**Kick-off: rope-climbing monkey robot kit**

We are to supply a snap-together motorised toy kit to a large toy company, which sells it under its own label to children of eight and over. The finished monkey hangs under a level rope and travels along it hand over hand. The customer takes 100,000 kits a year and reopens the price every year. We need to start at USD 3.50 a kit ex works, without cell and packaging, and still have room to come down.

**What it must do**
- Travel at 60 mm/s or more on a taut, level rope.
- Run on 1.5 V from a dry cell that any shop sells, drawing 0.7 W while climbing. One cell should give two hours of climbing.
- Weigh no more than 120 g with its cell.
- Measure no more than 125 mm from nose to tail and 80 mm across, to suit the customer's display box.

**The rope**
- The customer supplies 3 mm twisted polyester. Children will also try cord from 2.5 to 4 mm.
- The monkey must go on and off a rope that is already tied at both ends.

**Use and abuse**
- The child builds it without tools or glue, and must not have to handle gears or wiring. How much we assemble ourselves is open.
- It will run into the post at the end of the rope and be left running. Children will hold an arm, or force one round by hand, with the motor on or off. None of this may break it.
- The cell cover must need a tool to open, and must have no loose screw to lose.
- A cell put in backwards must do no harm. A short circuit must not make anything hot. EN 71-1 and EN 62115 apply.

Processes, materials and suppliers are open. Please bring a layout with the main calculations, and say plainly where it falls short.

The designer's answer:

## What the rope asks of the arms

I size for the 120 g limit: 0.12 × 9.81 = 1.18 N, all on one hand. Each hand in turn must bear on the rope, draw the body forward, then lift and swing ahead. Coordinates start at the crank axis: x toward the tail, y up, z out to the left.

| Arm drive | Result |
|---|---|
| Arms turning as spokes | A 48.7 mm stride needs a 24.3 mm radius: 1.18 × 24.3 = 29 mN m, more than the 24 mN m rated below |
| Crank with a rocker link | Works, but adds a link and two pivots a side |
| Crank with a slotted arm on a fixed crossbar | No link to add; the weight acts on an 11.2 mm throw: 13 mN m |

The slotted arm wins. The crossbar lies 41.7 mm below the crank axis and the palm 50.7 mm above the crank pin, so the palm stands 24.3 mm fore or aft when the hands change, and lifts 22.4 mm. Two cranks half a turn apart give up to 2 × 48.7 = 97 mm a turn, or about 95 mm once the body's nod is counted.

## Fitting cell and motor into 125 by 80

At 0.45 A an AAA cell typically yields about 0.6 Ah, or 1.3 hours. An AA yields about 1.5 Ah, or 3.3 hours. The two-hour target takes the AA.

The price aim picks a stock 130-size brushed motor, sold by many makers: can 25 mm long, 36.7 mm over rear boss and shaft.

- **Motor behind the cell:** 55.1 mm of cell bay + 36.7 + 3 of walls = 95 mm of body against 72 now. That makes 132 mm overall, too long.
- **Motor across the body:** 36.7 + 3 = 40 mm of body width against 24. The crossbar grows from 68 to 84 mm, too wide.
- **Motor lengthwise above the cell:** 109 mm long and 68 mm wide. Chosen.

## From 8,500 rpm to a climbing pace

A lengthwise motor and a cross shaft need a right-angle stage, so a single-start worm comes first, on a 20-tooth wheel. Then come 10:24 at module 0.5 and 10:28 at module 0.6: 20 × 2.4 × 2.8 = 134:1.

The last wheel has 28 teeth to make room. With 24, the centres would be 10.2 mm, but the middle wheel's tip radius and the clutch spring on the shaft take 6.4 + 4.3 = 10.7 mm.

| At the crank | Value | Working |
|---|---|---|
| Needed, before friction | about 13 mN m | 1.18 N × 11.2 mm; the arm's lean adds about 1 mN m |
| Rated | 24 mN m | 0.5 mN m × 134 × 0.35 efficiency |
| Clutch slips | 50 mN m | 5.6 N × 9.0 mm effective lever |
| Motor stalls | 74 mN m | 1.5 V / 1.13 ohm = 1.33 A, so 1.58 mN m × 47 |
| Speed | 51 rpm | 8,500 × 0.8 / 134, with the full 1.5 V at the motor |

## The held arm

The worm's lead is 1.57 mm on a 15.7 mm pitch circumference, a slope of 0.1, so I expect it to lock. An arm forced by hand would then load the teeth directly. 20 N at the crank pin is 224 mN m, or 27 N on a tooth 2.7 mm wide: about 55 MPa, too much for damp nylon.

So the output gear runs free on the shaft. A spring holds it on a ridge across the shaft's flange, and it slips at 50 mN m. Tooth load is then 50 / 8.4 = 6 N, about 12 MPa. The driving force at the crank pin stays at 50 / 11.2 = 4.5 N. Over 14.8 mm to the bearing this bends the shaft's 4 mm clip groove at about 11 MPa. A 20 N pull in line with the crank doesn't slip the clutch and gives 47 MPa, too much with the notch: the groove needs a thicker, rounded root. The split ends may see more and need a test.

## A closed module and thirteen push-on mouldings

We close motor, gears and wiring in a body with three screws. The child gets 13 mouldings: two cranks, two brackets, the crossbar, two arms, two hands, and the halves of head and tail.

- Cranks, brackets and arms snap on split posts.
- The crossbar's necks are 9.9 mm long for arms 8.4 mm thick, so the second arm can tip over its crank pin.
- Hands hook over the rope from above. The tail closes round it in two halves, so the rope can stay tied. The eye's waist is 4.2 mm, for cord up to 4 mm.

The price aim also shapes the mouldings. Windows under the barbs let the moulds open straight; only the worm needs a slide, for its bore. Crank, arm, hand and cell contact each serve both places from one tool.

| Pieces | Material | Process, and what it asks |
|---|---|---|
| Shells, tray, door, slider | ABS | Injection moulded; 1.2 to 1.5 mm walls in the main, drafted |
| Cranks, brackets, crossbar, arms, hands, head, tail | ABS | Injection moulded; hollow or grooved to keep walls even |
| Worm, middle gear, crankshaft | Acetal | Injection moulded; worm and shaft parted through the axis |
| Worm wheel, output gear | PA6 | Injection moulded; nylon runs against acetal at every mesh |
| Cell contacts | Brass C260, nickel-plated | Stamped |
| Switch leaf | Phosphor bronze, nickel-plated | Stamped and bent |
| Cell spring; clutch spring | Plated spring steel; stainless 304 | Coiled |

Bought: motor, resettable fuse, capacitor, leads, two 2 × 20 pins, screws, clips and nut. The rope comes from the customer, and the AA cell is outside the price.

## One loop of current, no board

Plus contact, fuse, red lead, motor, black lead, switch leaf, minus contact. A slider wedges a plastic blade between leaf and contact to switch off. A board would add cost and do nothing here.

The leads stay inside the body, and the black one is clipped to the tray. No lead crosses a moving joint. The fuse holds 0.75 A and trips at 1.3 A. Lips in the tray keep a reversed cell's flat end 0.7 mm off the plus contact.

## Building it and changing the cell

**Factory**
1. Press the worm on the motor and solder on the capacitor. Fit contacts, leaf and fuse to the tray, and solder the leads on the bench.
2. Build gear, spring and clip on the shaft.
3. Lay tray, pins, worm wheel, motor, middle gear, shaft, slider and door nut in the right shell, in that order.
4. Grease the gears, close the left shell, drive three screws, and fit the door.

**Child:** head, cranks, crossbar with brackets and arms, hands, tail round the rope, cell.

The door's M2 screw carries a clip on its waist, so it stays in the door. The cell goes in minus end first, and finger wells beside its plus end let it out.

## Check against the brief

| Target | Verdict |
|---|---|
| 60 mm/s | Missed on all but a fresh cell; 95 mm × 51 rpm = 81 mm/s without slip and with the full 1.5 V at the motor. The rest of the loop, 0.42 ohm × 0.45 A, takes 0.19 V, which leaves about 67 mm/s. Below about 1.39 V at the cell it drops under 60, so a lower ratio or a faster motor has to be worked out |
| 1.5 V, 0.7 W | To be tested; 0.45 A × 1.5 V = 0.68 W estimated |
| Two hours a cell | To be tested; about 3.3 hours estimated |
| 120 g | To be tested; 100 g estimated |
| 125 × 80 mm | Met: 109 × 68 mm |
| Cord 2.5 to 4 mm | To be tested; 4 mm cord has 0.1 mm a side in the eye |
| On and off a tied rope | On: met by the split tail. Off: not shown until the pull that opens it is tested |
| No tools, no gears or wiring handled | Met for gears and wiring; the push that the snaps ask of a child has to be worked out. Only the cell cover needs a screwdriver |
| Held or forced arm, end of rope | Open; the clutch slips at 50 mN m, but the shaft's clip groove must be strengthened |
| Cover needs a tool, screw captive | Met: cross-recessed screw, whose 4 mm clip can't pass the door's 2.3 mm hole |
| Reversed cell | Met: 0.7 mm gap, circuit open |
| Short circuit, EN 71-1, EN 62115 | To be tested |
| 100,000 a year | Not shown; moulding and stamping suit it, but cavities and assembly time are still to be calculated |
| USD 3.50 | Not costed, nor the room to come down: parts, tools and labour must be priced; stock motor, no board, shared pieces and straight-opening moulds serve it |

**Weak spots still open**
- Slipping draws about 1 A, between the fuse's hold and trip values, so a long blockage may open the fuse. It also needs about 1.15 V; on a nearly flat cell the motor stalls instead. A softer clutch spring must bring the slip current under 0.75 A.
- The slip torque depends on friction in the greased clutch; its spread must be checked against 24 and 74 mN m.
- The shaft's ends are symmetrical, so a child can fit both cranks pointing the same way. A bead on each crank shows its direction, but posts and sockets need a key.
- The worm wheel has straight teeth, which touch the worm only near their middle; a wear test is due.
- The body nods about 8 degrees as the hands change. With all play taken up, I estimate that the carrying palm shifts about 2 mm sideways; trials must show that it stays hooked.

design.py (build123d, millimetres) builds the pieces and their assembly, and ends with product, the parts list, where each made piece names the folder of its shop programs. Its other words: bodies: what moves as one, the first standing still; joins: how the copies of a body hold; joints: a tree, each at 0 in the pose drawn; flexible: thin and springy; loops: pins that close a linkage; couples: gears, screws, belts and cables; followers: pushed along until they touch; cables: drawn only; order: each copy with the way it comes from, and how far; show: about six seconds of the product at work; stands: false if it is held, hung or bolted down; mounted: what a wall, door or bench holds; along: threaded on before the wire is fixed; bends: pressed aside as the other moves; in_place: wound, tied or threaded where it sits; yearly: how many are made in a year; spec: the ratings, loads, sizes and flows of such a product; turn: leaves its place by turning; drives: what moves each axis; tolerances: datums, sizes and fits that matter, by piece. Part 1 of 2:

FILE: design.py
"""Rope-climbing monkey: one motor, two cranks, two slotted arms.

Pieces are drawn in the side view: x from the crankshaft toward the tail, y up, z out to the left side.
"""

import math
from functools import cache

from build123d import *


WALL = 1.5
RIB = 1.2
DRAFT = 1  # degrees, on faces that show
FINE_DRAFT = 0.6  # degrees, on ribs, bores and fits
PLAY = 0.1  # a side, between mouldings
LATCH = 0.1  # under a barb; each snapped piece can be pushed a little further, so that the barb springs home
CRUSH, CRUSH_RIB = 0.1, 0.3  # over the two narrow ribs of a pin, which spring its socket oval and flatten in a tight one
BORE_BAND, RIB_BAND = (-0.06, 0.03), (-0.03, 0.06)  # the limits of press fits lean to the tight side
LIP_W, LIP_H, LIP_END = 0.6, 0.8, -20.5  # the step along each seam, and where the body's ends

# Body
BODY_FRONT, BODY_REAR, BODY_BOTTOM, BODY_TOP = -17.2, 55, -28.2, 14
BODY_MID = (BODY_FRONT + BODY_REAR) / 2
BODY_HALF, BODY_SHOULDER, BODY_CORNER, BODY_CROWN, BODY_EDGE, BOTTOM_EDGE = 12, 0.9, 12, 280, 3.5, 1
BULGE_L, BULGE_TOP, BULGE_DIP, BULGE_HALF, BULGE_CORNER, BULGE_EDGE, BLEND = 61.6, -7.6, 2.1, 16.5, 7, 3, 0.6
DOOR_FRONT, DOOR_T, DOOR_GAP = -8.2, 2.1, 0.25
DOOR_TOP = BODY_BOTTOM + DOOR_T
DOOR_TONGUE_L, DOOR_TONGUE_SPAN, DOOR_TONGUE_Z, TROUGH_HALF, TROUGH_FLOOR = 1.7, (9.8, 13.2), WALL + 0.2, 6, 1.3
COLLAR_D, COLLAR_BORE, COLLAR_END = 13.3, 9.7, 16.8
PEGS = [(28.1, 0), (42.8, 0)]
PEG_W, PEG_HEAD, PEG_FLATS, PEG_SPLIT, PEG_BARB, PEG_TIP = 4.9, 5.9, 4.8, 1.7, 18, 20
STUB_Y, STUB_L, STUB_H, STUB_END, STUB_SLOT = -23.4, 8.8, 3.8, 20.4, (6, 1.6)  # steadies the bracket's knuckle
CATCHES, CATCH_W, CATCH_Y, TAB_BOTTOM, SLIT = (8.3, 30.9), 6.1, (-24.1, -19.3), -21.3, 1  # windows for the tray's lugs, each under a tab
LUG_Y, LUG_NECK, LUG_PLATE, LUG_STAND = -5.4, (4.7, 10), (8, 13), 1.9  # for head and tail; (high, wide)
SCREWS = [(-13.2, -14.6), (19.6, 9.8), (50.7, -14.6)]
SCREW_D, SCREW_L, SCREW_RECESS = 2, 8, 4.4
SCREW_SEAT, SCREW_PILOT, SCREW_CLEAR, SCREW_BOSS, RECESS_BOSS = 2, 1.45, 2.3, 4.6, 6
DOOR_SCREW_X, DOOR_SCREW_L, DOOR_SCREW_THREAD, DOOR_SCREW_HEAD, COUNTERSINK = 51.1, 6, 3, 3.8, 4.4  # M2, with the head of ISO 7046
DOOR_CLIP, CLIP_ROOM = (1.5, 4, 0.4, 1.3), (4.5, 0.7)  # DIN 6799 on the screw's waist: (groove, outside, thickness, mouth)
NUT_Y, NUT_FLATS, NUT_H = -24.2, 4, 1.6  # ISO 4032 M2

# Drive
MOTOR_X, MOTOR_Y = 23.3, 2.2  # the can's front face and the axis
MOTOR_D, MOTOR_FLATS, MOTOR_L, MOTOR_CAP, MOTOR_SHAFT, MOTOR_SHAFT_L = 20.1, 15.1, 25, 5, 2, 9.4  # FA-130
MOTOR_BOSS, MOTOR_REAR_BOSS, MOTOR_TAG_Z = (6.15, 1.7), (10, 2.3), 5.6  # (across, long)
CAPACITOR_D, CAPACITOR_REACH = 4, 4.5  # behind the motor's tags
CRADLE_MIDDLE, CRADLE_LOW, CRADLE_END = 12, (-2.6, -7.4, -5), 1.6  # the motor's three ribs
MOTOR_RPM, MOTOR_RATED, MOTOR_STALL, GEAR_EFFICIENCY = 8500, 0.0005, 0.0025, 0.35  # at 1.5 V, N m
MODULE, LAST_MODULE, PRESSURE_ANGLE, BACKLASH, PINION_SHIFT = 0.5, 0.6, 20, 0.1, 0.25
WORM_WHEEL_TEETH, PINION_TEETH, MIDDLE_TEETH, OUTPUT_TEETH = 20, 10, 24, 28
RATIO = WORM_WHEEL_TEETH * MIDDLE_TEETH * OUTPUT_TEETH / PINION_TEETH**2
WORM_PITCH_D, WORM_BORE, WORM_L, WORM_X, WORM_LEAD = 5, 1.95, 7, 14.2, math.pi * MODULE  # pressed on the plain shaft
WORM_WHEEL_Z, MIDDLE_Z, OUTPUT_Z = (-1.25, 1.25), (3.4, 5), (5.9, 8.6)  # faces of the wheels
HUB_D, HUB_Z, END_PLAY = 4.2, (-4, 8.8), 0.2
GATE_R, GATE_NOTCH_W, GATE_SUNK = 1.55, 1.2, 0.5  # a notch in the hub's end keeps the gate's stub under the thrust face
PIN_D, PIN_L, PIN_BOSS, PIN_FLOORS = 2, 20, 4.4, (-9.4, 11.1)  # ISO 2338; the holes take its length's 0.5 either way
WORM_WHEEL_AT = (17.2, MOTOR_Y - (WORM_PITCH_D + MODULE * WORM_WHEEL_TEETH) / 2)
MIDDLE_CENTRES, LAST_CENTRES = MODULE * (PINION_TEETH + MIDDLE_TEETH) / 2, LAST_MODULE * (PINION_TEETH + OUTPUT_TEETH) / 2
SPAN = math.hypot(*WORM_WHEEL_AT)
MIDDLE_WAY = math.asin(WORM_WHEEL_AT[1] / SPAN) + math.acos((LAST_CENTRES**2 + SPAN**2 - MIDDLE_CENTRES**2) / (2 * LAST_CENTRES * SPAN))
MIDDLE_AT = (LAST_CENTRES * math.cos(MIDDLE_WAY), LAST_CENTRES * math.sin(MIDDLE_WAY))
GEAR_PINS = [WORM_WHEEL_AT, MIDDLE_AT]
BEARING_D, CORING_W, CORING_L, CORING_PITCH = 7, 2.6, 3, 4.2
SHAFT_D = BEARING_D - 2 * PLAY
POST_D, POST_HEAD, POST_FLATS, POST_SPLIT, POST_ROOT, POST_BARB, POST_TIP = 5.8, 6.8, 5, 2, 12.2, 18.8, 21.2

# Slip clutch: 5 N holds the output gear on a ridge of the shaft's flange. It lets go at twice the rated torque and
# under the stall torque, so that a blocked arm leaves the motor running, and a crank can be turned by hand
FLANGE_D, FLANGE_Z = 13, (OUTPUT_Z[1], OUTPUT_Z[1] + 1.2)
RIDGE_H, RIDGE_LAND, RIDGE_RAMP, CLUTCH_GROOVES = 0.6, 0.6, 40, 3
CLUTCH_CLIP = CLIP_GROOVE, CLIP_D, CLIP_T, CLIP_GAP = 4, 9, 0.7, 3.3  # DIN 6799; it passes the middle gear whichever way it points
CLUTCH_SPRING_D, CLUTCH_WIRE, CLUTCH_COILS, CLUTCH_FREE = 8.6, 0.7, 5, 21
CLUTCH_SEAT = CLIP_T - FLANGE_Z[1]
CLUTCH_SPRING_L = OUTPUT_Z[0] - CLUTCH_SEAT
SHEAR_MODULUS, GREASED = 70000, 0.2  # of the stainless wire; friction in the clutch
CLUTCH_RATE = SHEAR_MODULUS * CLUTCH_WIRE**4 / (8 * (CLUTCH_SPRING_D - CLUTCH_WIRE) ** 3 * CLUTCH_COILS)
CLUTCH_LEVER = FLANGE_D / 2 * math.tan(math.radians(RIDGE_RAMP) + math.atan(GREASED)) + GREASED * CLUTCH_SPRING_D / 2
CLUTCH_TORQUE = CLUTCH_RATE * (CLUTCH_FREE - CLUTCH_SPRING_L + RIDGE_H) * CLUTCH_LEVER / 1000  # 0.05 N m

# Cell bay: the spring is at the front, over the crossbar, so that the cell goes in minus end first from behind the bar
CELL_D, CELL_L, CELL_Y = 14.3, 50.3, -19.5  # IEC LR6 (AA)
BAY_R, BAY_FRONT, BAY_REAR, TRAY_WALL, TRAY_END, TRAY_CROWN = 7.4, -8.8, 46.3, 1.2, 1.2, 1  # the crown is flat under the worm wheel
DECK_Y, DECK_T, DECK_HALF, DECK_RAILS = -23.2, 1.3, 14.7, [(-6.5, -3.5), (14, 21), (37, 44)]
WELL_X, WELL_HALF, WELL_TOP = (35.5, 43.5), 11.3, -17.5  # room for a fingertip on each side of the cell's plus end
RAIL_GRIP, RAIL_LEAD_IN, SADDLES, SADDLE_H = 2, 0.7, (-6.6, 27), 3  # the shells' ribs that hold the tray
CROWN_Y, DECK_TOP, LEDGE_Y = CELL_Y + BAY_R + TRAY_CROWN, DECK_Y + DECK_T, DECK_Y - 0.2  # ledges of the shells shut the contacts in
CONTACT_T, CONTACT_W, CONTACT_H, CONTACT_RISE, PIP_RISE = 0.3, 12.6, (DECK_Y - CELL_Y, 3.6), 1, 0.7
CONTACT_TAG, CONTACT_EYE, CONTACT_BOSS, CONTACT_PIP, CONTACT_PIP_AT = (2.4, 11.5), (1, 10.2), 1.9, 1, (4.4, 1.3)
CONTACT_LIP, CONTACT_LIP_T = 3.6, 1  # where the contacts' lips begin
CELL_X = BAY_REAR - CONTACT_T - CONTACT_RISE - CELL_L
SPRING_D, SPRING_WIRE, SPRING_COILS, SPRING_FREE = 4.8, 0.4, 3, 6.7
SPRING_L = CELL_X - BAY_FRONT - CONTACT_T
LEAD_D, LEAD_Z, LEAD_CLIPS, CLIP_H = 1, -11, (4, 24), 2.8  # 26 AWG
FUSE_D, FUSE_T, FUSE_H, FUSE_PITCH, FUSE_WIRE = 6.9, 3.1, 11.4, 5.1, 0.5
FUSE_X, FUSE_SEAT_L = BAY_REAR + 0.8, 4  # where its legs end

# Switch, drawn on: a bronze leaf presses on the back of the minus contact with 0.9 N; its 0.66 mm2 bear the stall current.
# To switch off, the slider's blade is wedged between the two with 1.5 N, and the leaf's grip keeps it there
SLIDER_X, SLIDER_W, SLIDER_L, SLIDER_OUT = -13.7, 3.4, 4, 2.2
SWITCH_TRAVEL, SLIDE_T, SLIDE_W, SLIDE_END, SLIDE_LAP = 3.5, 1.2, 3.9, -5.3, 0.9  # the slide lies on the floor, under two rails
SLIDER_REACH = (SLIDER_L + SWITCH_TRAVEL) / 2 + PLAY / 2
SLIDE_FRONT, SLIDE_TOP = SLIDER_X - SLIDER_W / 2, BODY_BOTTOM + WALL + PLAY + SLIDE_T
RAIL_Y = SLIDE_TOP + 3 * PLAY  # under the slide's rails at the seam, from where their draft closes the way
LEAF_T, LEAF_R, LEAF_W, LEAF_NOSE_W, LEAF_TAPER = 0.3, 0.7, 4, 2.2, (-8, 0)
LEAF_END, LEAF_Z, LEAF_NOSE_Z, LEAF_TIP = -3, -9.9, 4.6, 1.6
LEAF_SLOPE, LEAF_TIP_SLOPE, LEAF_FREE = 18, 35, 8  # degrees; its corner is bent so much further than it sits
LEAF_PIPS, LEAF_TAG_H, LEAF_EYE_H = (-8.4, -5), 9.3, 8
LEAF_TOP, LEAF_EYE = DECK_Y + LEAF_W, (LEAF_END - CONTACT_TAG[0] / 2, DECK_Y + LEAF_EYE_H)
BLADE_Z, BLADE_TOP = LEAF_NOSE_Z + 1.55, DECK_Y + LEAF_NOSE_W + PLAY
BLADE_T, BLADE_L, BLADE_RAMP, BLADE_TIP = 1.1, 2.9, 0.9, (0.2, 0.5)  # the tip's corners, from its back
NOTCH_Z, NOTCH_TOP = -0.8, BLADE_TOP + 2 * PLAY  # in the tray's end wall, for leaf and blade

# Cranks, brackets and crossbar
THROW, CRANK_ANGLE = 11.2, -45
CRANK_BIG, CRANK_SMALL, CRANK_Z, CRANK_HUB, CRANK_RECESS = 18, 12.6, (17.2, 21.6), 9, 7.2
CRANKPIN_D, CRANKPIN_HEAD, CRANKPIN_FLATS, CRANKPIN_SPLIT = 5.8, 6.8, 4.7, 1.9
CRANKPIN_SHOULDER, CRANKPIN_BARB, CRANKPIN_TIP, CRANK_WINDOW, CRANK_WINDOW_ARC = 7.4, 29.2, 31.2, 9.4, 110
BEAD_W, BEAD_H, BARB_LAP = 1.6, 0.4, 0.4  # the line along the crank's face; how far the post's barbs overlap its hub
PAD_H, PAD_Z, PAD_RECESS = 15, (12.1, 20.4), 7.4
STRUT_W, STRUT_Z, STRUT_BENDS, STRUT_R = 6, (17, 19.7), [(35.4, -14.2), (26.7, -23.3)], 7
KNUCKLE_D, KNUCKLE_Z, LINK_W, LINK_Z, RING_D, RING_Z = 11.8, 21.7, 7.9, 21, 13.6, 22.4
BAR_Y, BAR_MIDDLE, BAR_D, BAR_HEAD, BAR_FLATS, BAR_COLLAR, BAR_NECK_END, BAR_END = -41.7, 8.2, 7.5, 10.3, 7.6, 11.6, 32.4, 34
BAR_TIP, BAR_COLLAR_T, BAR_RIB, BAR_GROOVES = 5.4, 1.4, 1.1, (4.8, 6.2, 4.4)  # across the grooves in the middle, seat and neck

# Arms and hands, about the crank pin
ARM_FACE, ARM_BACK, ARM_T, ARM_W = 31, 22.6, 1.8, 16
SLOT_W, SLOT_TOP, SLOT_BOTTOM, SLOT_RIM, ARM_HUB = 7.8, -11.4, -54, 1.4, 10.8
SHOULDER_TOP, SHOULDER_LOW, SHOULDER_DIP = (11.3, 8.2), (12.4, -3.8), 1.8
TONGUE_FACE, TONGUE_BASE, TONGUE_NECK, TONGUE_HEAD = 27.6, (5.5, 10.8), (2.9, 18.2), (5.9, 21.4)  # (half width, top)
TONGUE_LEDGE, LEDGE_BACK, SPIGOT_Y, SPIGOT_D, SPIGOT_BORE, SPIGOT_END = 3.7, 24.5, 14.8, 5, 3, 29.9
CUFF_Z, CUFF_EDGE, CUFF_HEM, CUFF_HEM_R = (22.6, 31.5), 2, 7.8, 33
CUFF = [(-8, 5, 3), (8, 5, 3, 45), (2.8, 18.6, 6.3, 12), (-2.8, 18.6, 6.3, 45)]
WRIST_W, WRIST_Y, WRIST_Z, WRIST_RIB, WRIST_RIB_X = 10.9, (24.9, 30.4), 28.7, 1.1, 1.6
PALM_W, PALM_Y, PALM_T, PALM_Z = 13, 51.3, 1.9, (-4, 10)
TOOTH_X, TOOTH_H, TOOTH_LAND = 6, 0.6, 0.5  # a ridge under each edge of the palm bites the rope's lay
CHEEK_T, CHEEK_Z, CHEEK_LOW, CHEEK_KNEE, CHEEK_TOP = 1.8, 7.7, 38.8, (29.3, 36.6), 13.5
FINGER_W, FINGER_L, FINGER_FLARE, FINGER_CORNER = 7.2, 8.8, 2.4, 1
HOOK_Y, HOOK_T, HOOK_CATCH, HOOK_SLIT = (11.3, 17.8), 1, 0.45, 1.2
HOOK_X, HOOK_Z = TONGUE_LEDGE + 1.5 * PLAY, LEDGE_BACK - LATCH

# Head and tail: outlines as circles (x, y, radius, radius of the arc to the next), pins as (x, y, diameter)
HEAD_BACK = BODY_FRONT - 0.15
SKULL = [(-29, 0, 11.1), (-16, -4.1, 7), (-16, 6.9, 7, 17.5)]
MASK, MASK_ENDS = (-24.3, 0.4, 16.4), [(-42.3, 7), (-25, -8.7), (-21.5, -8), (-31, 18)]
EAR = [(-21.7, 15.4, 4.2, -22), (-24, -3.5, 6.5)]
SKULL_HALF, MASK_HALF, EAR_HALF, SKULL_EDGE, MASK_EDGE, EAR_EDGE = 9.6, 10.4, 12.5, 6.5, 5, 2
HEAD_PINS = [(-23, 11.3, 3), (-33.5, 3.4, 3), (-24.6, -6, 3)]
TAIL_FRONT = BODY_REAR + 0.2
TAIL = [(TAIL_FRONT + 3, -9.2, 3), (58.9, -5.8, 6.2, 42), (67.4, 20, -4, 32), (64.7, 40.2, 3.1, 68), (54.1, 11, 2.7), (TAIL_FRONT - 12.3, 0.9, -12.3)]
TAIL_TIP = [(61.4, 47.7, 3.5, 45), (62.8, 38.2, 2.6), (65.6, 39.9, 3.5)]
TAIL_HALF, TAIL_KNEE, TAIL_TOP_HALF, TAIL_TIP_HALF, TAIL_EDGE = 9.3, 26, 5.9, 4.2, 2
TAIL_PINS = [(61, 0.6, 3), (60.8, 27.6, 3), (62.1, 45.2, 1.8)]
EYE_X, EYE_Y, EYE_MOUTH = 61, 38, 4.6
EYE_D, EYE_BACK, EYE_DROP = 4.2, 4.8, 1  # the waist on which a rope of 2.5 to 4 slides, and the taller way out behind
PIN_DEPTH, FIGURE_LIP = 2.8, 0.6  # how far a pin stands in its socket, and the lip in its rebate
ROPE_D, ROPE_X = 3, (-125, 80)  # a length of it, taut and level


# Outlines

def profile(*corners):
    """A closed outline. A corner is (x, y, radius, bow); bow bends the edge to the next corner to its left."""
    corners = [(*c, 0, 0)[:4] for c in corners]
    with BuildSketch() as sketch:
        with BuildLine():
            for a, b in zip(corners, corners[1:] + corners[:1]):
                SagittaArc(a[:2], b[:2], a[3]) if a[3] else Line(a[:2], b[:2])
        make_face()
        for x, y, radius, _ in corners:
            if radius:
                fillet(sketch.vertices().sort_by_distance((x, y, 0))[0], radius)
    return sketch.sketch


def both_sides(*corners):
    """An outline that is symmetric about x = 0, from its corners on the right."""
    corners = [(*c, 0, 0)[:4] for c in corners]
    back = [(-x, y, r, corners[k - 1][3] if k else 0) for k, (x, y, r, _) in enumerate(corners)][::-1]
    return profile(*corners, *back)


def disc(d, at=(0, 0), flats=None, turn=0):
    """A circle; flats trims it to that height."""
    with BuildSketch() as sketch:
        with Locations(at[:2]):
            Circle(d / 2)
            if flats:
                Rectangle(2 * d, flats, rotation=turn, mode=Mode.INTERSECT)
    return sketch.sketch


def rect(x0, x1, y0, y1, radius=0):
    return profile((x0, y0, radius), (x1, y0, radius), (x1, y1, radius), (x0, y1, radius))


def hexagon(flats, at=(0, 0)):
    """With its flats toward x."""
    with BuildSketch() as sketch:
        with Locations(at):
            RegularPolygon(flats / 2, 6, major_radius=False, rotation=30)
    return sketch.sketch


def oval(a, b, width):
    """A slot between two centres."""
    with BuildSketch() as sketch:
        SlotCenterPoint(((a[0] + b[0]) / 2, (a[1] + b[1]) / 2), b, width)
    return sketch.sketch


def belt(circles, by=0):
    """A smooth outline anticlockwise round circles (x, y, radius, span), drawn by inside them.

    A tangent leads to the next circle, or an arc of radius span. Negative radii are hollow.
    """
    circles = [(Vector(x, y), r - by, span[0] - by if span else None) for x, y, r, *span in circles]
    left = lambda v: Vector(-v.Y, v.X)
    normals = []
    for (a, ra, span), (b, rb, _) in zip(circles, circles[1:] + circles[:1]):
        gap, way = (b - a).length, (b - a).normalized()
        if span:
            along = ((span - ra) ** 2 - (span - rb) ** 2 + gap**2) / (2 * gap)
            centre = a + way * along + left(way) * math.copysign(math.sqrt((span - ra) ** 2 - along**2), span)
            normals.append(((a - centre) / (span - ra), (b - centre) / (span - rb)))
        else:
            lean = (ra - rb) / gap
            normals.append((way * lean - left(way) * math.sqrt(1 - lean**2),) * 2)
    with BuildSketch() as sketch:
        with BuildLine():
            for k, (a, ra, span) in enumerate(circles):
                (b, rb, _), arrive, (leave, meet) = circles[(k + 1) % len(circles)], normals[k - 1][1], normals[k]
                TangentArc(a + arrive * ra, a + leave * ra, tangent=left(arrive))
                if span:
                    TangentArc(a + leave * ra, b + meet * rb, tangent=left(leave))
                else:
                    Line(a + leave * ra, b + meet * rb)
        make_face()
    return sketch.sketch


def inset(outline, by):
    with BuildSketch() as sketch:
        add(outline)
        if by:
            offset(amount=-by, kind=Kind.INTERSECTION)
    return sketch.sketch


def teeth(count, shift, module):
    """An involute gear's outline, with a tooth on +x."""
    pitch, alpha = module * count / 2, math.radians(PRESSURE_ANGLE)
    base, tip, root = pitch * math.cos(alpha), pitch + module * (1 + shift), pitch - module * (1.25 - shift)
    involute = lambda r: math.tan(a := math.acos(min(base / r, 1))) - a
    half = lambda r: (module * (math.pi / 2 + 2 * shift * math.tan(alpha)) - BACKLASH / 2) / (2 * pitch) + involute(pitch) - involute(r)
    foot = max(base, root)
    at = lambda r, turn: (r * math.cos(turn), r * math.sin(turn))
    flank = lambda side: [at(r, side * half(r)) for r in (foot, (foot + tip) / 2, tip)]
    with BuildLine() as tooth:
        for side in (-1, 1):
            ThreePointArc(*flank(side))
            if root < foot:
                Line(at(root, side * half(foot)), flank(side)[0])
        Line(flank(-1)[-1], flank(1)[-1])
        Line(at(root, half(foot)), at(root, 2 * math.pi / count - half(foot)))
    return Face(Wire([edge.rotate(Axis.Z, 360 * k / count) for k in range(count) for edge in tooth.edges()]))


# Features

ALONG_X = Plane((0, 0, 0), (0, 0, 1), (-1, 0, 0))  # sketched as (z, y), raised toward -x
ALONG_Y = Plane((0, 0, 0), (1, 0, 0), (0, 1, 0))  # sketched as (x, -z), raised toward +y


def prism(outline, start, end, taper=0, edge=0, plane=Plane.XY):
    """The outline extruded from start to end, narrowing by taper degrees; edge rounds the far rim."""
    solids = []
    for face in outline.faces():
        with BuildPart() as feature:
            extrude(face, amount=abs(end - start), dir=(0, 0, 1))
            if taper:
                draft([side for side in feature.faces() if abs(side.normal_at().Z) < 0.5], Plane.XY, taper)
            if edge:
                fillet(feature.faces().sort_by(Axis.Z)[-1].outer_wire().edges(), edge)
        solids.append(plane.offset(start) * (feature.solid() if end > start else feature.solid().mirror(Plane.XY)))
    return Part(solids)


def boss(outline, start, end, taper=0, edge=0, plane=Plane.XY):
    add(prism(outline, start, end, taper, edge, plane))


def pocket(outline, start, end, taper=0, edge=0, plane=Plane.XY):
    add(prism(outline, start, end, taper, edge, plane), mode=Mode.SUBTRACT)


def turned(*corners):
    """A solid of revolution about z, from its corners (radius, z)."""
    with BuildPart() as feature:
        with BuildSketch(Plane.XZ):
            add(profile(*corners))
        revolve(axis=Axis.Z)
    return feature.solid()


def plan(*corners):
    """An outline seen from above, from its corners (x, z, radius)."""
    return profile(*[(x, -z, *radius) for x, z, *radius in corners])


def funnel(x0, x1, y0, y1, z, size):
    """The chamfer round the mouth of a square pocket that runs on along z."""
    return prism(rect(x0 - size, x1 + size, y0 - size, y1 + size), z, z + size, 45)


def barbed_head(d, barb, tip):
    """The head of a split post: a short land, then a lead-in of about 30 degrees."""
    return turned((0, barb), (d / 2, barb), (d / 2, barb + 0.5), (d / 2 - 0.85, tip), (0, tip))


# Body

def body_outline(by=0):
    """The side view, run on below the bottom."""
    front, rear = BODY_FRONT + BODY_CORNER, BODY_REAR - BODY_CORNER
    return belt([(front, BODY_BOTTOM - 2, BODY_CORNER), (rear, BODY_BOTTOM - 2, BODY_CORNER),
                 (rear, BODY_SHOULDER, BODY_CORNER, BODY_CROWN), (front, BODY_SHOULDER, BODY_CORNER)], by)


def blend(part, outline):
    """Rounds the foot of what stands on the body's side, within that outline."""
    side = part.faces().filter_by(Plane.XY).filter_by_position(Axis.Z, BODY_HALF - 0.01, BODY_HALF + 0.01)
    fillet([e for e in side.edges() if outline.face().is_inside((e @ 0.5).project_to_plane(Plane.XY))], BLEND)


@cache
def body_skin(by=0):
    """Half the body as one solid, or what lies that far inside its skin."""
    below, front, rear = BODY_BOTTOM - 10, BODY_MID - BULGE_L / 2 + by, BODY_MID + BULGE_L / 2 - by
    bulge = profile((front, below), (front, BULGE_TOP - by, BULGE_CORNER - by, -BULGE_DIP), (rear, BULGE_TOP - by, BULGE_CORNER - by), (rear, below))
    with BuildPart() as skin:
        boss(body_outline(by), 0, BODY_HALF - by, DRAFT, BODY_EDGE - by)
        boss(bulge, BODY_HALF - 3, BULGE_HALF - by, DRAFT, BULGE_EDGE - by)
        if not by:
            blend(skin, bulge)
        add(prism(rect(-50, 100, BODY_BOTTOM + by, 50), 0, 20, FINE_DRAFT), mode=Mode.INTERSECT)
        if not by:
            fillet([e for e in skin.faces().sort_by(Axis.Y)[0].edges() if e.center().Z > 0.1], BOTTOM_EDGE)
    return skin.part


def door_opening():
    return prism(rect(DOOR_FRONT - DOOR_GAP - 1.5 * PLAY, BODY_REAR + 4, BODY_BOTTOM - 4, DOOR_TOP + DOOR_GAP), -2, BULGE_HALF + 1, FINE_DRAFT)


def peg_section(play=0):
    return disc(PEG_HEAD + 2 * play, flats=PEG_FLATS + 2 * play) & rect(-PEG_W / 2 - play, PEG_W / 2 + play, -5, 5)


def peg():
    """Two prongs, each with a barb that points along x."""
    with BuildPart() as part:
        add(Rot(0, 0, 90) * barbed_head(PEG_HEAD, PEG_BARB, PEG_TIP))
        add(prism(rect(-5, 5, -PEG_FLATS / 2, PEG_FLATS / 2), PEG_BARB, PEG_TIP), mode=Mode.INTERSECT)
        boss(peg_section(), PEG_BARB, BODY_HALF, -FINE_DRAFT)
        pocket(rect(-PEG_SPLIT / 2, PEG_SPLIT / 2, -5, 5), PEG_TIP, BODY_HALF, FINE_DRAFT)
    return part.part


def peg_windows():
    """The openings through which the mould reaches the undersides of the barbs."""
    pair = (disc(PAD_RECESS) & rect(-5, 5, -2, 2)) - rect(-PEG_W / 2, PEG_W / 2, -5, 5)
    return [Pos(at) * prism(pair, PEG_BARB, BODY_HALF - 3, -FINE_DRAFT) for at in PEGS]


def side_openings():
    """The windows for the tray's lugs, each with two slits that leave a tab above it, and the slot in the stub."""
    side, tab, (low, high) = CATCH_W / 2, CATCH_W / 2 - SLIT, CATCH_Y
    window = both_sides((tab, TAB_BOTTOM), (tab, high, 0.45), (side, high, 0.45), (side, low, 0.3))
    return rect(-STUB_SLOT[0] / 2, STUB_SLOT[0] / 2, STUB_Y - STUB_SLOT[1] / 2, STUB_Y + STUB_SLOT[1] / 2, 0.3) + [Pos(x, 0) * window for x in CATCHES]


def lug_section(size, play=0):
    """Half of a lug, seen along the body."""
    high, wide = size[0] / 2 + play, size[1] / 2 + play
    return profile((0, LUG_Y - high), (wide, LUG_Y - high + 0.1, high - 0.3), (wide, LUG_Y + high - 0.1, high - 0.3), (0, LUG_Y + high))


def lug():
    """Half of the front lug: a neck and a plate, cored from the seam."""
    plate = BODY_FRONT - LUG_STAND
    with BuildPart() as part:
        boss(lug_section(LUG_PLATE), -plate, WALL - plate, plane=ALONG_X)
        add(prism(rect(plate - WALL, plate, -20, 20), 0, 10, DRAFT), mode=Mode.INTERSECT)
        boss(lug_section(LUG_NECK), -BODY_FRONT - 0.5, 0.5 - plate, plane=ALONG_X)
    return part.part


def standing(outline, end, foot=BODY_HALF - 1):
    """A rib or boss that stands on the side wall and reaches in to end."""
    boss(outline, end, foot, -FINE_DRAFT)


def trim_to_shell():
    add(body_skin(WALL / 2), mode=Mode.INTERSECT)


def motor_cradle():
    """Three ribs: round the front boss, the can and the rear boss"""
    rear = MOTOR_X + MOTOR_L
    places = (MOTOR_X - 1.5 * PLAY - RIB, MOTOR_X + CRADLE_MIDDLE, rear + 1.5 * PLAY)
    seats = (disc(MOTOR_BOSS[0] + PLAY), disc(MOTOR_D + PLAY, flats=MOTOR_FLATS + PLAY), disc(MOTOR_REAR_BOSS[0] + PLAY))
    with BuildPart() as cradle:
        for x, low, seat in zip(places, CRADLE_LOW, seats):
            standing(rect(x, x + RIB, low, BODY_TOP), CRADLE_END)
            pocket(Pos(0, MOTOR_Y) * seat, 0.5 - x, -x - RIB - 0.5, plane=ALONG_X)
        add(funnel(places[0] + RIB, places[2], MOTOR_Y - MOTOR_FLATS / 2, MOTOR_Y + MOTOR_FLATS / 2, CRADLE_END, 0.5), mode=Mode.SUBTRACT)
    return cradle.part


def slide_rail():
    """Holds the slide's front edge down"""
    low, edge = RAIL_Y, SLIDE_FRONT + SLIDE_LAP
    with BuildPart() as rail:
        standing(rect(BODY_FRONT, edge, low, low + SLIDE_T), 0)
        add(funnel(BODY_FRONT, edge + 1, low - SLIDE_T, low, 0, 0.5) & body_skin(WALL), mode=Mode.SUBTRACT)
    return rail.part


def nut_holder():
    """Half of the pocket in which the door's nut is trapped, over a recess for the screw's clip"""
    left, right, top = DOOR_SCREW_X - NUT_FLATS / 2 - PLAY, DOOR_SCREW_X + NUT_FLATS / 2 + PLAY, NUT_Y + NUT_H + 0.2
    with BuildPart() as holder:
        standing(rect(left - 1, BODY_REAR, DOOR_TOP - 0.5, top + RIB), 0, BULGE_HALF)
        pocket(hexagon(NUT_FLATS + PLAY, (DOOR_SCREW_X, 0)), NUT_Y, top, plane=ALONG_Y)
        add(funnel(left + PLAY / 2, right - PLAY / 2, NUT_Y, top, 0, 0.3), mode=Mode.SUBTRACT)
        pocket(rect(left + 0.6, right - 0.6, NUT_Y + 0.1, top - 0.1), 0, BODY_HALF - 2.5, FINE_DRAFT)
        pocket(disc(SCREW_CLEAR, (DOOR_SCREW_X, 0)), DOOR_TOP - 1, top + 2, plane=ALONG_Y)
        pocket(disc(CLIP_ROOM[0], (DOOR_SCREW_X, 0)), DOOR_TOP - 1, DOOR_TOP + CLIP_ROOM[1], plane=ALONG_Y)
    return holder.part


def deck_rails():
    """Pairs of ribs above and below the tray's deck, with a lead-in"""
    low, high, mouth = DECK_Y - PLAY / 2, DECK_TOP + PLAY / 2, DECK_HALF - RAIL_GRIP
    with BuildPart() as rails:
        standing(Sketch([rect(x0, x1, y, y + RIB) for x0, x1 in DECK_RAILS for y in (low - RIB, high)]), mouth, BULGE_HALF - 1)
        add(funnel(BODY_FRONT, BODY_REAR, low, high, mouth, RAIL_LEAD_IN), mode=Mode.SUBTRACT)
    return rails.part


def shell_ribs():
    with BuildPart() as ribs:
        add([motor_cradle(), slide_rail(), nut_holder(), deck_rails()])
        standing(disc(BEARING_D + 2 * RIB), FLANGE_Z[1] + END_PLAY)
        standing(rect(BAY_REAR - 0.6, BAY_REAR + 2, LEDGE_Y - RIB, LEDGE_Y), 0, BULGE_HALF - 0.5)  # under the plus contact
        trim_to_shell()
    return ribs.part


def tray_guides():
    """What holds tray and slider upright in the right shell until the left one is on"""
    back, lap, floor = SLIDE_FRONT + SLIDE_W + 2 * PLAY, SLIDE_FRONT + SLIDE_W - SLIDE_LAP, BODY_BOTTOM + WALL / 2
    low, ledge = RAIL_Y, LEDGE_Y - RIB
    channel = profile((lap, low), (back, low), (back, floor), (back + RIB, floor), (back + RIB, ledge), (BAY_FRONT + 0.6, ledge),
                      (BAY_FRONT + 0.6, LEDGE_Y), (back, LEDGE_Y), (back, low + SLIDE_T), (lap, low + SLIDE_T))
    with BuildPart() as guides:
        standing(channel, 0, BULGE_HALF - 1)  # behind the slide, and under the minus contact and the leaf
        add([funnel(BODY_FRONT, back, low - SLIDE_T, low, 0, 0.4) & body_skin(WALL), funnel(BODY_FRONT, BODY_REAR, LEDGE_Y, DECK_TOP, 0, 0.4)], mode=Mode.SUBTRACT)
        standing(Sketch([rect(x, x + RIB, CROWN_Y + PLAY, CROWN_Y + SADDLE_H) for x in SADDLES]), 0, BULGE_HALF - 1)  # over the tray's crown
    return guides.part


def lead_in(d, start, end, chamfer=0.3):
    """A bore along z, d across at its end, that widens by the draft to a chamfered mouth."""
    mouth = d / 2 + (end - start) * math.tan(math.radians(FINE_DRAFT))
    return turned((0, start), (mouth + chamfer, start), (mouth, start + chamfer), (d / 2, end), (0, end))


def slider_slot():
    return prism(rect(SLIDER_X - SLIDER_W / 2 - 0.2, SLIDER_X + SLIDER_W / 2 + 0.2, BODY_BOTTOM - 1, BODY_BOTTOM + WALL + 0.5), 0, SLIDER_REACH)


def wall_openings():
    return prism(side_openings(), STUB_END, BULGE_HALF - WALL - 0.5, FINE_DRAFT)


@cache
def shell_half():
    """What the two shells share."""
    stub = rect(-STUB_L / 2, STUB_L / 2, STUB_Y - STUB_H / 2, STUB_Y + STUB_H / 2, 1.3)
    lug_cores = [rect(x - 1, x + 1, LUG_Y - 1, LUG_Y + 1, 0.4) for x in (BODY_FRONT - LUG_STAND + 0.7, BODY_REAR + LUG_STAND - 0.7)]
    with BuildPart() as shell:
        add(body_skin())
        boss(disc(COLLAR_D), BODY_HALF - 0.5, COLLAR_END, DRAFT, 0.8)
        blend(shell, disc(COLLAR_D))
        boss(stub, BULGE_HALF - 0.5, STUB_END, DRAFT, 0.3)
        add(body_skin(WALL), mode=Mode.SUBTRACT)
        add([shell_ribs(), lug(), lug().mirror(Plane.YZ.offset(BODY_MID)), *[Pos(at) * peg() for at in PEGS]])
        add([prism(disc(COLLAR_BORE), COLLAR_END, BODY_HALF, DRAFT), lead_in(BEARING_D, FLANGE_Z[1] + END_PLAY, BODY_HALF + 1), *peg_windows(), wall_openings(),
             prism(Sketch(lug_cores), 0, LUG_NECK[1] / 2 - WALL, DRAFT), slider_slot(), door_opening()], mode=Mode.SUBTRACT)
    return shell.part


def shell_lip(play=0):
    """The inner part of the wall at the seam: the left shell's lip or, with play, the right one's rebate."""
    return (body_outline(WALL - LIP_W - play) - body_outline(WALL + 2 * play)) & rect(-50, 100, LIP_END - play, 50)


def pin_holes(mouth, floor):
    return [Pos(at) * lead_in(PIN_D + PLAY / 2, mouth, floor) for at in GEAR_PINS]


def screw_recesses():
    return [prism(disc(SCREW_RECESS + 0.1, at), BULGE_HALF, SCREW_SEAT, FINE_DRAFT) for at in SCREWS]


def make_left_shell():
    mouth = HUB_Z[1] + END_PLAY
    with BuildPart() as bosses:
        standing(Sketch([disc(PIN_BOSS, at) for at in GEAR_PINS]), mouth)
        standing(Sketch([disc(RECESS_BOSS, at) for at in SCREWS]), 0, BULGE_HALF)
        trim_to_shell()
    with BuildPart() as shell:
        add([shell_half(), bosses.part, prism(shell_lip(), 0, -LIP_H)])
        add([*pin_holes(mouth, PIN_FLOORS[1]), *screw_recesses(), *[prism(disc(SCREW_CLEAR, at), 0, SCREW_SEAT) for at in SCREWS]], mode=Mode.SUBTRACT)
    return shell.part


def make_right_shell():
    mouth = END_PLAY - HUB_Z[0]
    with BuildPart() as bosses:
        standing(Sketch([disc(PIN_BOSS, at) for at in GEAR_PINS]), mouth)
        standing(Sketch([disc(SCREW_BOSS, at) for at in SCREWS]), 0, BULGE_HALF)
        ties = [oval((x, y), (x + dx, y + dy), 2.6) for (x, y), (dx, dy) in zip(SCREWS, [(-3, 0), (0, 3), (3, 0)])]
        standing(Sketch(ties), LIP_H + PLAY)
        add(tray_guides())
        trim_to_shell()
    with BuildPart() as shell:
        add([shell_half(), bosses.part])
        add([*pin_holes(mouth, -PIN_FLOORS[0]), *[Pos(at) * lead_in(SCREW_PILOT, 0, BODY_HALF - WALL) for at in SCREWS],
             prism(shell_lip(PLAY), 0, LIP_H + PLAY)], mode=Mode.SUBTRACT)
    return shell.part.mirror(Plane.XY)


def door_outline():
    step, side = BODY_MID + BULGE_L / 2, BODY_HALF
    half = [(DOOR_FRONT, BULGE_HALF), (step, BULGE_HALF, BULGE_EDGE), (step, side, BLEND), (BODY_REAR, side, BODY_EDGE)]
    return profile(*half, *[(x, -z, *r) for x, z, *r in reversed(half)])


def door_tongues():
    inner, outer = DOOR_TONGUE_SPAN
    return Sketch([rect(DOOR_FRONT - DOOR_TONGUE_L, DOOR_FRONT + 2, way * inner, way * outer).face() for way in (1, -1)])


def door_trough():
    return prism(rect(DOOR_FRONT - 2, BAY_REAR - 1, -TROUGH_HALF, TROUGH_HALF, 1), DOOR_T + 1, TROUGH_FLOOR)  # for the cell


def make_battery_door():
    """Drawn flat, inside up."""
    with BuildPart() as door:
        boss(door_outline(), 0, DOOR_T)
        fillet([e for e in door.faces().sort_by(Axis.Z)[0].edges() if e.center().X > DOOR_FRONT + 0.1], BOTTOM_EDGE)
        boss(door_tongues(), DOOR_TONGUE_Z, DOOR_TONGUE_Z + 1)  # hook over the shells' floor
        seat = disc(CLIP_ROOM[0] + 2, (DOOR_SCREW_X, 0)) - disc(CLIP_ROOM[0], (DOOR_SCREW_X, 0))
        boss(seat, DOOR_T, DOOR_T + DOOR_GAP - PLAY / 2)  # bears on the shells, round the screw's clip
        add(door_trough(), mode=Mode.SUBTRACT)
        head, hole = COUNTERSINK / 2, SCREW_CLEAR / 2
        add(Pos(DOOR_SCREW_X, 0) * turned((0, 0), (head, 0), (hole, head - hole), (hole, 3), (0, 3)), mode=Mode.SUBTRACT)
    return door.part


def bay_section(by=0):
    """The arch over the cell, from the deck up, seen along the cell."""
    r = BAY_R + by
    return profile((-r - 0.1, DECK_Y), (-r, CELL_Y, 0, r), (r, CELL_Y), (r + 0.1, DECK_Y))


def finger_well(by=0):
    return prism(rect(WELL_X[0] - by, WELL_X[1] + by, -WELL_HALF - by, WELL_HALF + by, 1.5 + by), DECK_Y, WELL_TOP + by, DRAFT, plane=ALONG_Y)


def switch_notch():
    """Bares the back of the minus contact, and runs out to the left side for the slider's blade."""
    return prism(rect(BAY_FRONT - 3, BAY_FRONT + PLAY, -BULGE_HALF, -NOTCH_Z), DECK_Y, NOTCH_TOP, FINE_DRAFT, plane=ALONG_Y)


def leaf_socket():
    """A block on the deck, beside the bay."""
    outline = rect(BAY_FRONT - TRAY_END + PLAY, LEAF_END + RIB, BAY_R, RIB - LEAF_Z)
    return prism(outline, LEAF_TOP + RIB, DECK_TOP - 0.5, -FINE_DRAFT, plane=ALONG_Y)


def leaf_slot():
    """The leaf's root is pushed in from below: the draft wedges its pips, and its tag comes out through the roof."""
    across, end = (-LEAF_Z - LEAF_T - PIP_RISE, -LEAF_Z), LEAF_END + PLAY
    root = prism(rect(BAY_FRONT - 3, end, *across), DECK_Y, LEAF_TOP, FINE_DRAFT, plane=ALONG_Y)
    return root + prism(rect(LEAF_END - CONTACT_TAG[0] - PLAY, end, *across), LEAF_TOP - PLAY, LEAF_TOP + RIB, plane=ALONG_Y)


def fuse_seat():
    """Two cheeks and a rib on the crown, between which the fuse lies flat."""
    x, z, half = FUSE_X - FUSE_H + FUSE_D / 2, -FUSE_PITCH / 2, FUSE_D / 2 + 2 * PLAY
    across = lambda long, wide: rect(x - long / 2, x + long / 2, z - wide, z + wide)
    with BuildPart() as seat:
        boss(across(FUSE_SEAT_L, half + 1) - across(FUSE_SEAT_L, half), CROWN_Y + FUSE_T - 0.6, WELL_TOP, -FINE_DRAFT, plane=ALONG_Y)
        boss(across(RIB, half + 0.5), CROWN_Y, WELL_TOP, -FINE_DRAFT, plane=ALONG_Y)
    return seat.part

def make_cell_tray():
    """Lies between the shells, under the gears, and carries the contacts, the switch's leaf and the fuse"""
    front, rear, top = BAY_FRONT - TRAY_END, BAY_REAR + TRAY_END, CROWN_Y
    ease = (CONTACT_H[1] - CONTACT_H[0]) * math.tan(math.radians(FINE_DRAFT))
    with BuildPart() as tray:
        boss(bay_section(TRAY_WALL), -front, -rear, plane=ALONG_X)
        add(prism(rect(front, rear, -20, 20), DECK_Y, top, FINE_DRAFT, plane=ALONG_Y), mode=Mode.INTERSECT)
        boss(rect(front, rear, -DECK_HALF, DECK_HALF, 2), DECK_Y, DECK_TOP, 0, 0.3, plane=ALONG_Y)
        lug = CATCH_W / 2 - PLAY
        for x in CATCHES:
            for way in (1, -1):
                boss(rect(x - lug, x + lug, way * (DECK_HALF - RAIL_GRIP), way * (BULGE_HALF - 0.3), 0.8), DECK_Y, DECK_TOP + 0.4, plane=ALONG_Y)
        add([finger_well(RIB), leaf_socket(), fuse_seat()])
        room = prism(bay_section(), 1 - BAY_FRONT, -1 - BAY_REAR, plane=ALONG_X)
        add(room & prism(rect(BAY_FRONT - ease, BAY_REAR + ease, -20, 20), DECK_Y, top, FINE_DRAFT, plane=ALONG_Y), mode=Mode.SUBTRACT)
        add([finger_well(), switch_notch(), leaf_slot()], mode=Mode.SUBTRACT)
        for x in LEAD_CLIPS:  # two posts, between which the motor's lead is pushed
            for z in (LEAD_Z - LEAD_D / 2 - RIB, LEAD_Z + LEAD_D / 2):
                boss(rect(x - 1, x + 1, -z - RIB, -z), DECK_TOP, DECK_TOP + CLIP_H, plane=ALONG_Y)
        # Lips that hold each contact and keep a reversed cell off the plus one, and a way out for its tag
        slot, roof = CONTACT_T + PIP_RISE, prism(bay_section(TRAY_WALL / 2), -front, -rear, plane=ALONG_X)
        for wall, way in ((BAY_FRONT, 1), (BAY_REAR, -1)):
            near, far = wall + way * slot, wall + way * (slot + CONTACT_LIP_T)
            lips = rect(near, far, -DECK_HALF, DECK_HALF) - rect(near, far, -CONTACT_LIP, CONTACT_LIP)
            add(prism(lips, CELL_Y - 0.5, top, -FINE_DRAFT, plane=ALONG_Y) & roof)
            pocket(rect(wall, near, -CONTACT_TAG[0] / 2 - 0.2, CONTACT_TAG[0] / 2 + 0.2), CELL_Y, top + 1, plane=ALONG_Y)
    return tray.part


def contact_outline():
    side, (low, high), (tag, tip) = CONTACT_W / 2, CONTACT_H, CONTACT_TAG
    return [(side, low, 0.5), (side, high, 0.5), (tag / 2, high, 0.5), (tag / 2, tip, 0.8)]


def contact_embosses():
    """(x, y, top diameter, height): the boss that meets the cell or centres the spring, and two pips that wedge in the tray."""
    x, y = CONTACT_PIP_AT
    return [(0, 0, CONTACT_BOSS, CONTACT_RISE), (-x, y, CONTACT_PIP, PIP_RISE), (x, y, CONTACT_PIP, PIP_RISE)]


def emboss(x, y, d, high, under, thickness):
    for foot, mode in ((under + thickness, Mode.ADD), (under, Mode.SUBTRACT)):
        add(Solid.make_cone(d / 2 + high, d / 2, high, Plane((x, y, foot))), mode=mode)


def make_cell_contact():
    """About the cell's axis"""
    with BuildPart() as contact:
        boss(both_sides(*contact_outline()) - disc(CONTACT_EYE[0], (0, CONTACT_EYE[1])), 0, CONTACT_T)
        for form in contact_embosses():
            emboss(*form, 0, CONTACT_T)
    return contact.part


def make_cell_spring():
    with BuildPart() as spring:
        boss(disc(SPRING_D) - disc(SPRING_D - 2 * SPRING_WIRE), 0, SPRING_L)
    return spring.part


def leaf_path():
    """The middle of the leaf's strip, as (x, z): the root's end, the corner, the nose and the tip."""
    slope, back, radius = math.radians(LEAF_SLOPE), math.radians(LEAF_TIP_SLOPE), LEAF_R + LEAF_T / 2
    reach, root = radius / math.cos((slope + back) / 2), LEAF_Z + LEAF_T / 2
    x, z = BAY_FRONT - LEAF_R - LEAF_T + reach * math.cos((back - slope) / 2), LEAF_NOSE_Z + reach * math.sin((back - slope) / 2)
    tip = LEAF_TIP + radius * math.tan((slope + back) / 2)
    return [(LEAF_END, root), (x - (z - root) * math.tan(slope), root), (x, z), (x - tip * math.sin(back), z + tip * math.cos(back))]


def leaf_tag():
    """The corners of the solder tag on the leaf's root, as (x, y, radius)."""
    front, tip = LEAF_END - CONTACT_TAG[0], DECK_Y + LEAF_TAG_H
    return [(LEAF_END, tip, 0.8), (front, tip, 0.8), (front, LEAF_TOP, 0)]


def make_switch_leaf():
    """As it sits, with its nose on the minus contact"""
    (wide, narrow), top, nose = LEAF_TAPER, LEAF_TOP, DECK_Y + LEAF_NOSE_W
    with BuildSketch() as strip:
        with BuildLine():
            FilletPolyline(*[(x, -z) for x, z in leaf_path()], radius=LEAF_R + LEAF_T / 2)
        trace(line_width=LEAF_T)
    with BuildPart() as leaf:
        boss(strip.sketch, DECK_Y, top, plane=ALONG_Y)
        pocket(profile((wide, top), (narrow, nose), (BODY_HALF, nose), (BODY_HALF, top)), 0, -BODY_FRONT, plane=ALONG_X)
        boss(profile((LEAF_END, top), *leaf_tag()) - disc(CONTACT_EYE[0], LEAF_EYE), LEAF_Z, LEAF_Z + LEAF_T)
        for x in LEAF_PIPS:
            emboss(x, DECK_Y + LEAF_W / 2, CONTACT_PIP, PIP_RISE, LEAF_Z, LEAF_T)
    return leaf.part


def make_switch_slider():
    """The knob, on a slide that covers its slot and carries the blade."""
    knob = lambda by: rect(SLIDE_FRONT + by, SLIDE_FRONT + SLIDER_W - by, by - (SLIDER_L + SWITCH_TRAVEL) / 2, (SLIDER_L - SWITCH_TRAVEL) / 2 - by, 0.4)
    back, end, rear = BAY_FRONT - PLAY, BLADE_Z + BLADE_L, SLIDE_FRONT + SLIDE_W
    blade = plan(*[(back - x, BLADE_Z) for x in BLADE_TIP], (back - BLADE_T, BLADE_Z + BLADE_RAMP), (back - BLADE_T, end), (back, end), (back, BLADE_Z + BLADE_RAMP / 2))
    slide = plan((SLIDE_FRONT, SLIDE_END, 1), (rear, SLIDE_END, 1), (rear, BLADE_Z - 1, 0.5), (back + PLAY, BLADE_Z - 1, 0.5),
                 (back + PLAY, end + PLAY), (SLIDE_FRONT, end + PLAY, 1.5))
    with BuildPart() as slider:
        boss(knob(0), SLIDE_TOP - SLIDE_T, BODY_BOTTOM - SLIDER_OUT, FINE_DRAFT, 0.3, plane=ALONG_Y)
        boss(slide, SLIDE_TOP - SLIDE_T, SLIDE_TOP, plane=ALONG_Y)
        boss(blade, BLADE_TOP, SLIDE_TOP, -FINE_DRAFT, plane=ALONG_Y)
        pocket(knob(1.1), SLIDE_TOP, BODY_BOTTOM - SLIDER_OUT + RIB, DRAFT, plane=ALONG_Y)
    return slider.part


# Gears and crankshaft

def make_worm():
    """Single start, right-handed, along z"""
    pitch, slope = WORM_PITCH_D / 2, math.tan(math.radians(PRESSURE_ANGLE))
    root, past = pitch - 1.25 * MODULE, pitch + MODULE + 0.1
    half = lambda r: WORM_LEAD / 4 + BACKLASH / 2 + (r - pitch) * slope
    section = (Plane.XZ * profile((root, -half(root)), (past, -half(past)), (past, half(past)), (root, half(root)))).face()
    groove = Solid.sweep(section, Wire([Edge.make_helix(WORM_LEAD, WORM_LEAD, pitch)]), is_frenet=True)
    bore = WORM_BORE / 2
    with BuildPart() as worm:
        add(Rot(0, 0, 90) * turned((bore + 0.3, 0), (pitch + MODULE, 0), (pitch + MODULE, WORM_L), (bore, WORM_L), (bore, 0.3)))
        for turn in range(-1, math.ceil(WORM_L / WORM_LEAD) + 1):
            add(Pos(0, 0, turn * WORM_LEAD) * groove, mode=Mode.SUBTRACT)
    return worm.part


def stepped_gear(count, shift, wheel, pinion_module, pinion_end):
    """A wheel and a pinion on one hub, which turns on a pin"""
    low, high = HUB_Z
    with BuildPart() as gear:
        boss(teeth(count, shift, MODULE), *wheel)
        boss(teeth(PINION_TEETH, PINION_SHIFT, pinion_module), wheel[1], pinion_end)
        boss(disc(HUB_D), wheel[0], low, FINE_DRAFT)
        if pinion_end < high:
            boss(disc(HUB_D - 0.3), pinion_end, high, FINE_DRAFT)
        bore = lead_in(PIN_D + PLAY, low, (low + high) / 2, 0.2)
        add([bore, bore.mirror(Plane.XY.offset((low + high) / 2))], mode=Mode.SUBTRACT)
        pocket(oval((0, 0), (GATE_R, 0), GATE_NOTCH_W), high, high - GATE_SUNK, DRAFT)
    return gear.part


def make_worm_wheel():
    return stepped_gear(WORM_WHEEL_TEETH, 0, WORM_WHEEL_Z, MODULE, MIDDLE_Z[1] + 2 * END_PLAY)


def make_middle_gear():
    return stepped_gear(MIDDLE_TEETH, -PINION_SHIFT, MIDDLE_Z, LAST_MODULE, HUB_Z[1])


def clutch_ridge():
    """The ridge, and each groove that it drops into, as (z, y)."""
    face, foot = OUTPUT_Z[1], RIDGE_LAND / 2 + RIDGE_H / math.tan(math.radians(RIDGE_RAMP))
    return profile((face, -foot), (face, foot), (face - RIDGE_H, RIDGE_LAND / 2), (face - RIDGE_H, -RIDGE_LAND / 2))


def make_output_gear():
    """Runs free on the shaft, and drives it through the clutch's grooves"""
    reach, (back, face) = FLANGE_D / 2 + 2 * PLAY, OUTPUT_Z
    with BuildPart() as gear:
        boss(teeth(OUTPUT_TEETH, -PINION_SHIFT, LAST_MODULE), back, face)
        for groove in range(CLUTCH_GROOVES):
            add(Rot(0, 0, 180 * groove / CLUTCH_GROOVES) * prism(clutch_ridge(), -reach, reach, plane=ALONG_X), mode=Mode.SUBTRACT)
        add(lead_in(SHAFT_D + PLAY, back, face, 0.15), mode=Mode.SUBTRACT)
    return gear.part


def make_clutch_spring():
    with BuildPart() as spring:
        boss(disc(CLUTCH_SPRING_D) - disc(CLUTCH_SPRING_D - 2 * CLUTCH_WIRE), 0, CLUTCH_SPRING_L)
    return spring.part


def post_section():
    return disc(POST_D, flats=POST_FLATS, turn=90)


def post_socket():
    """The outline of the two barbs when they are pressed together, so that their corners pass as easily as their crests."""
    return disc(POST_HEAD, (0, BARB_LAP), POST_FLATS + PLAY, 90) & disc(POST_HEAD, (0, -BARB_LAP))


def make_crankshaft():
    """Along z; the flats and splits lie toward the cranks, along x."""
    half, end, groove = SHAFT_D / 2, FLANGE_Z[1], CLIP_GROOVE / 2
    corings = [(z - CORING_L / 2, z + CORING_L / 2) for z in (CORING_PITCH / 2, 3 * CORING_PITCH / 2)] + [(end + 0.8, POST_ROOT - 0.6)]
    flange = rect(*FLANGE_Z, -FLANGE_D, FLANGE_D) + clutch_ridge()
    with BuildPart() as shaft:
        add(turned((0, 0), (half, 0), (half, POST_ROOT - 0.1), (0, POST_ROOT)))
        boss(post_section(), POST_BARB, POST_ROOT - 0.2, -FINE_DRAFT)
        add(barbed_head(POST_HEAD, POST_BARB, POST_TIP) & prism(rect(-POST_FLATS / 2, POST_FLATS / 2, -5, 5), POST_BARB, POST_TIP))
        for way in (1, -1):
            pocket(rect(POST_ROOT + 0.2, POST_TIP + 1, -POST_SPLIT / 2, POST_SPLIT / 2, 0.4), way * 3, 0, FINE_DRAFT, plane=ALONG_X)
            for z0, z1 in corings:  # they also hold grease
                pocket(rect(z0, z1, -CORING_W / 2, CORING_W / 2, 0.3), way * (half + 0.1), way * 0.7, DRAFT, plane=ALONG_X)
        mirror(about=Plane.XY)
        # The clutch's flange on the left, and the groove for its clip on the right
        for way in (1, -1):
            add(prism(flange, 0, way * FLANGE_D, FINE_DRAFT, plane=ALONG_X) & prism(disc(FLANGE_D), 0, end))
        add(turned((groove, -end), (half + 0.1, -end - 0.03), (half + 0.1, CLUTCH_SEAT + 0.08), (groove, CLUTCH_SEAT + 0.05)), mode=Mode.SUBTRACT)
    return shaft.part


# Linkage

def crank_outline(by=0):
    return belt([(0, 0, CRANK_BIG / 2), (THROW, 0, CRANK_SMALL / 2)], by)


def barb_sectors():
    """The two sectors of the crank pin in which its barbs lie."""
    spread = 6 * math.tan(math.radians(CRANK_WINDOW_ARC / 2))
    return Sketch([profile((THROW, way * 0.1), (THROW - spread, way * 6), (THROW + spread, way * 6)).face() for way in (1, -1)])


def crank_windows():
    """The openings through which the mould reaches the undersides of the pin's barbs."""
    return prism((disc(CRANK_WINDOW, (THROW, 0)) - disc(CRANKPIN_D, (THROW, 0))) & barb_sectors(), CRANKPIN_BARB, CRANK_Z[0], -FINE_DRAFT)


def crank_recess():
    return prism(disc(CRANK_RECESS), CRANK_Z[1] + BEAD_H, POST_BARB - LATCH, FINE_DRAFT)


def make_crank():
    (back, face), pin = CRANK_Z, (THROW, 0)
    big, small = CRANK_BIG / 2 - 1, CRANK_SMALL / 2 - 1
    with BuildPart() as crank:
        boss(crank_outline(), back, face, DRAFT, 0.7)
        pocket(crank_outline(RIB), back, face - WALL, DRAFT)
        boss(disc(CRANK_HUB), face - 1, POST_ROOT + 0.1, FINE_DRAFT)
        pair = rect(0, THROW + small, -1.5, 1.5) - rect(0, THROW + small, -0.5, 0.5)
        boss(rect(-0.5, 0.5, -big, big) + rect(-big, 0, -0.5, 0.5) + pair, face - 1, back + 0.3)
        # The bead that shows which way the crank points
        bead = profile((face - 1, -BEAD_W / 2), (face, -BEAD_W / 2, 0, -BEAD_H), (face, BEAD_W / 2), (face - 1, BEAD_W / 2))
        add(prism(bead, CRANK_BIG, -THROW, plane=ALONG_X) & prism(crank_outline(0.5), face - 1, face + 1))
        # The split pin, on a shoulder that keeps the arm off the crank's face
        boss(disc(CRANKPIN_D, pin), CRANKPIN_BARB, face - 0.5, -FINE_DRAFT)
        boss(disc(CRANKPIN_D, pin), face - 0.5, back + 0.3, FINE_DRAFT)
        boss(disc(CRANKPIN_SHOULDER, pin) - barb_sectors(), face, ARM_BACK - 0.2)
        add(Pos(pin) * (barbed_head(CRANKPIN_HEAD, CRANKPIN_BARB, CRANKPIN_TIP) & prism(rect(-CRANKPIN_FLATS / 2, CRANKPIN_FLATS / 2, -5, 5), face, CRANKPIN_TIP)))
        pocket(rect(THROW - 5, THROW + 5, -CRANKPIN_SPLIT / 2, CRANKPIN_SPLIT / 2), CRANKPIN_TIP, ARM_BACK - 0.2, FINE_DRAFT)
        pocket(disc(CRANKPIN_D - 2 * RIB, pin), back, face - 0.5, DRAFT)
        add(crank_windows(), mode=Mode.SUBTRACT)
        # Seat for the shaft's post
        pocket(post_socket(), POST_BARB, POST_ROOT, -FINE_DRAFT)
        add([lead_in(POST_FLATS, POST_ROOT, POST_ROOT + 2, 1), crank_recess()], mode=Mode.SUBTRACT)
    return crank.part


def strut_outline(width, by=0):
    (x, y), bend = STRUT_BENDS
    with BuildSketch() as sketch:
        with BuildLine():
            FilletPolyline((x, 1 - PAD_H / 2 - 2 * by), (x, y), bend, (KNUCKLE_D / 2 - 1.1 + 1.5 * by, bend[1]), radius=STRUT_R)
        trace(line_width=width)
    return sketch.sketch


def knuckle_outline(by=0):
    y = STRUT_BENDS[1][1]
    return disc(KNUCKLE_D - 2 * by, (0, y)) & rect(-10, 10, y - 10, y + STRUT_W / 2 + 0.1 - by)


def pad_recesses():
    return [prism(disc(PAD_RECESS, at), PAD_Z[1], PEG_BARB - LATCH) for at in PEGS]
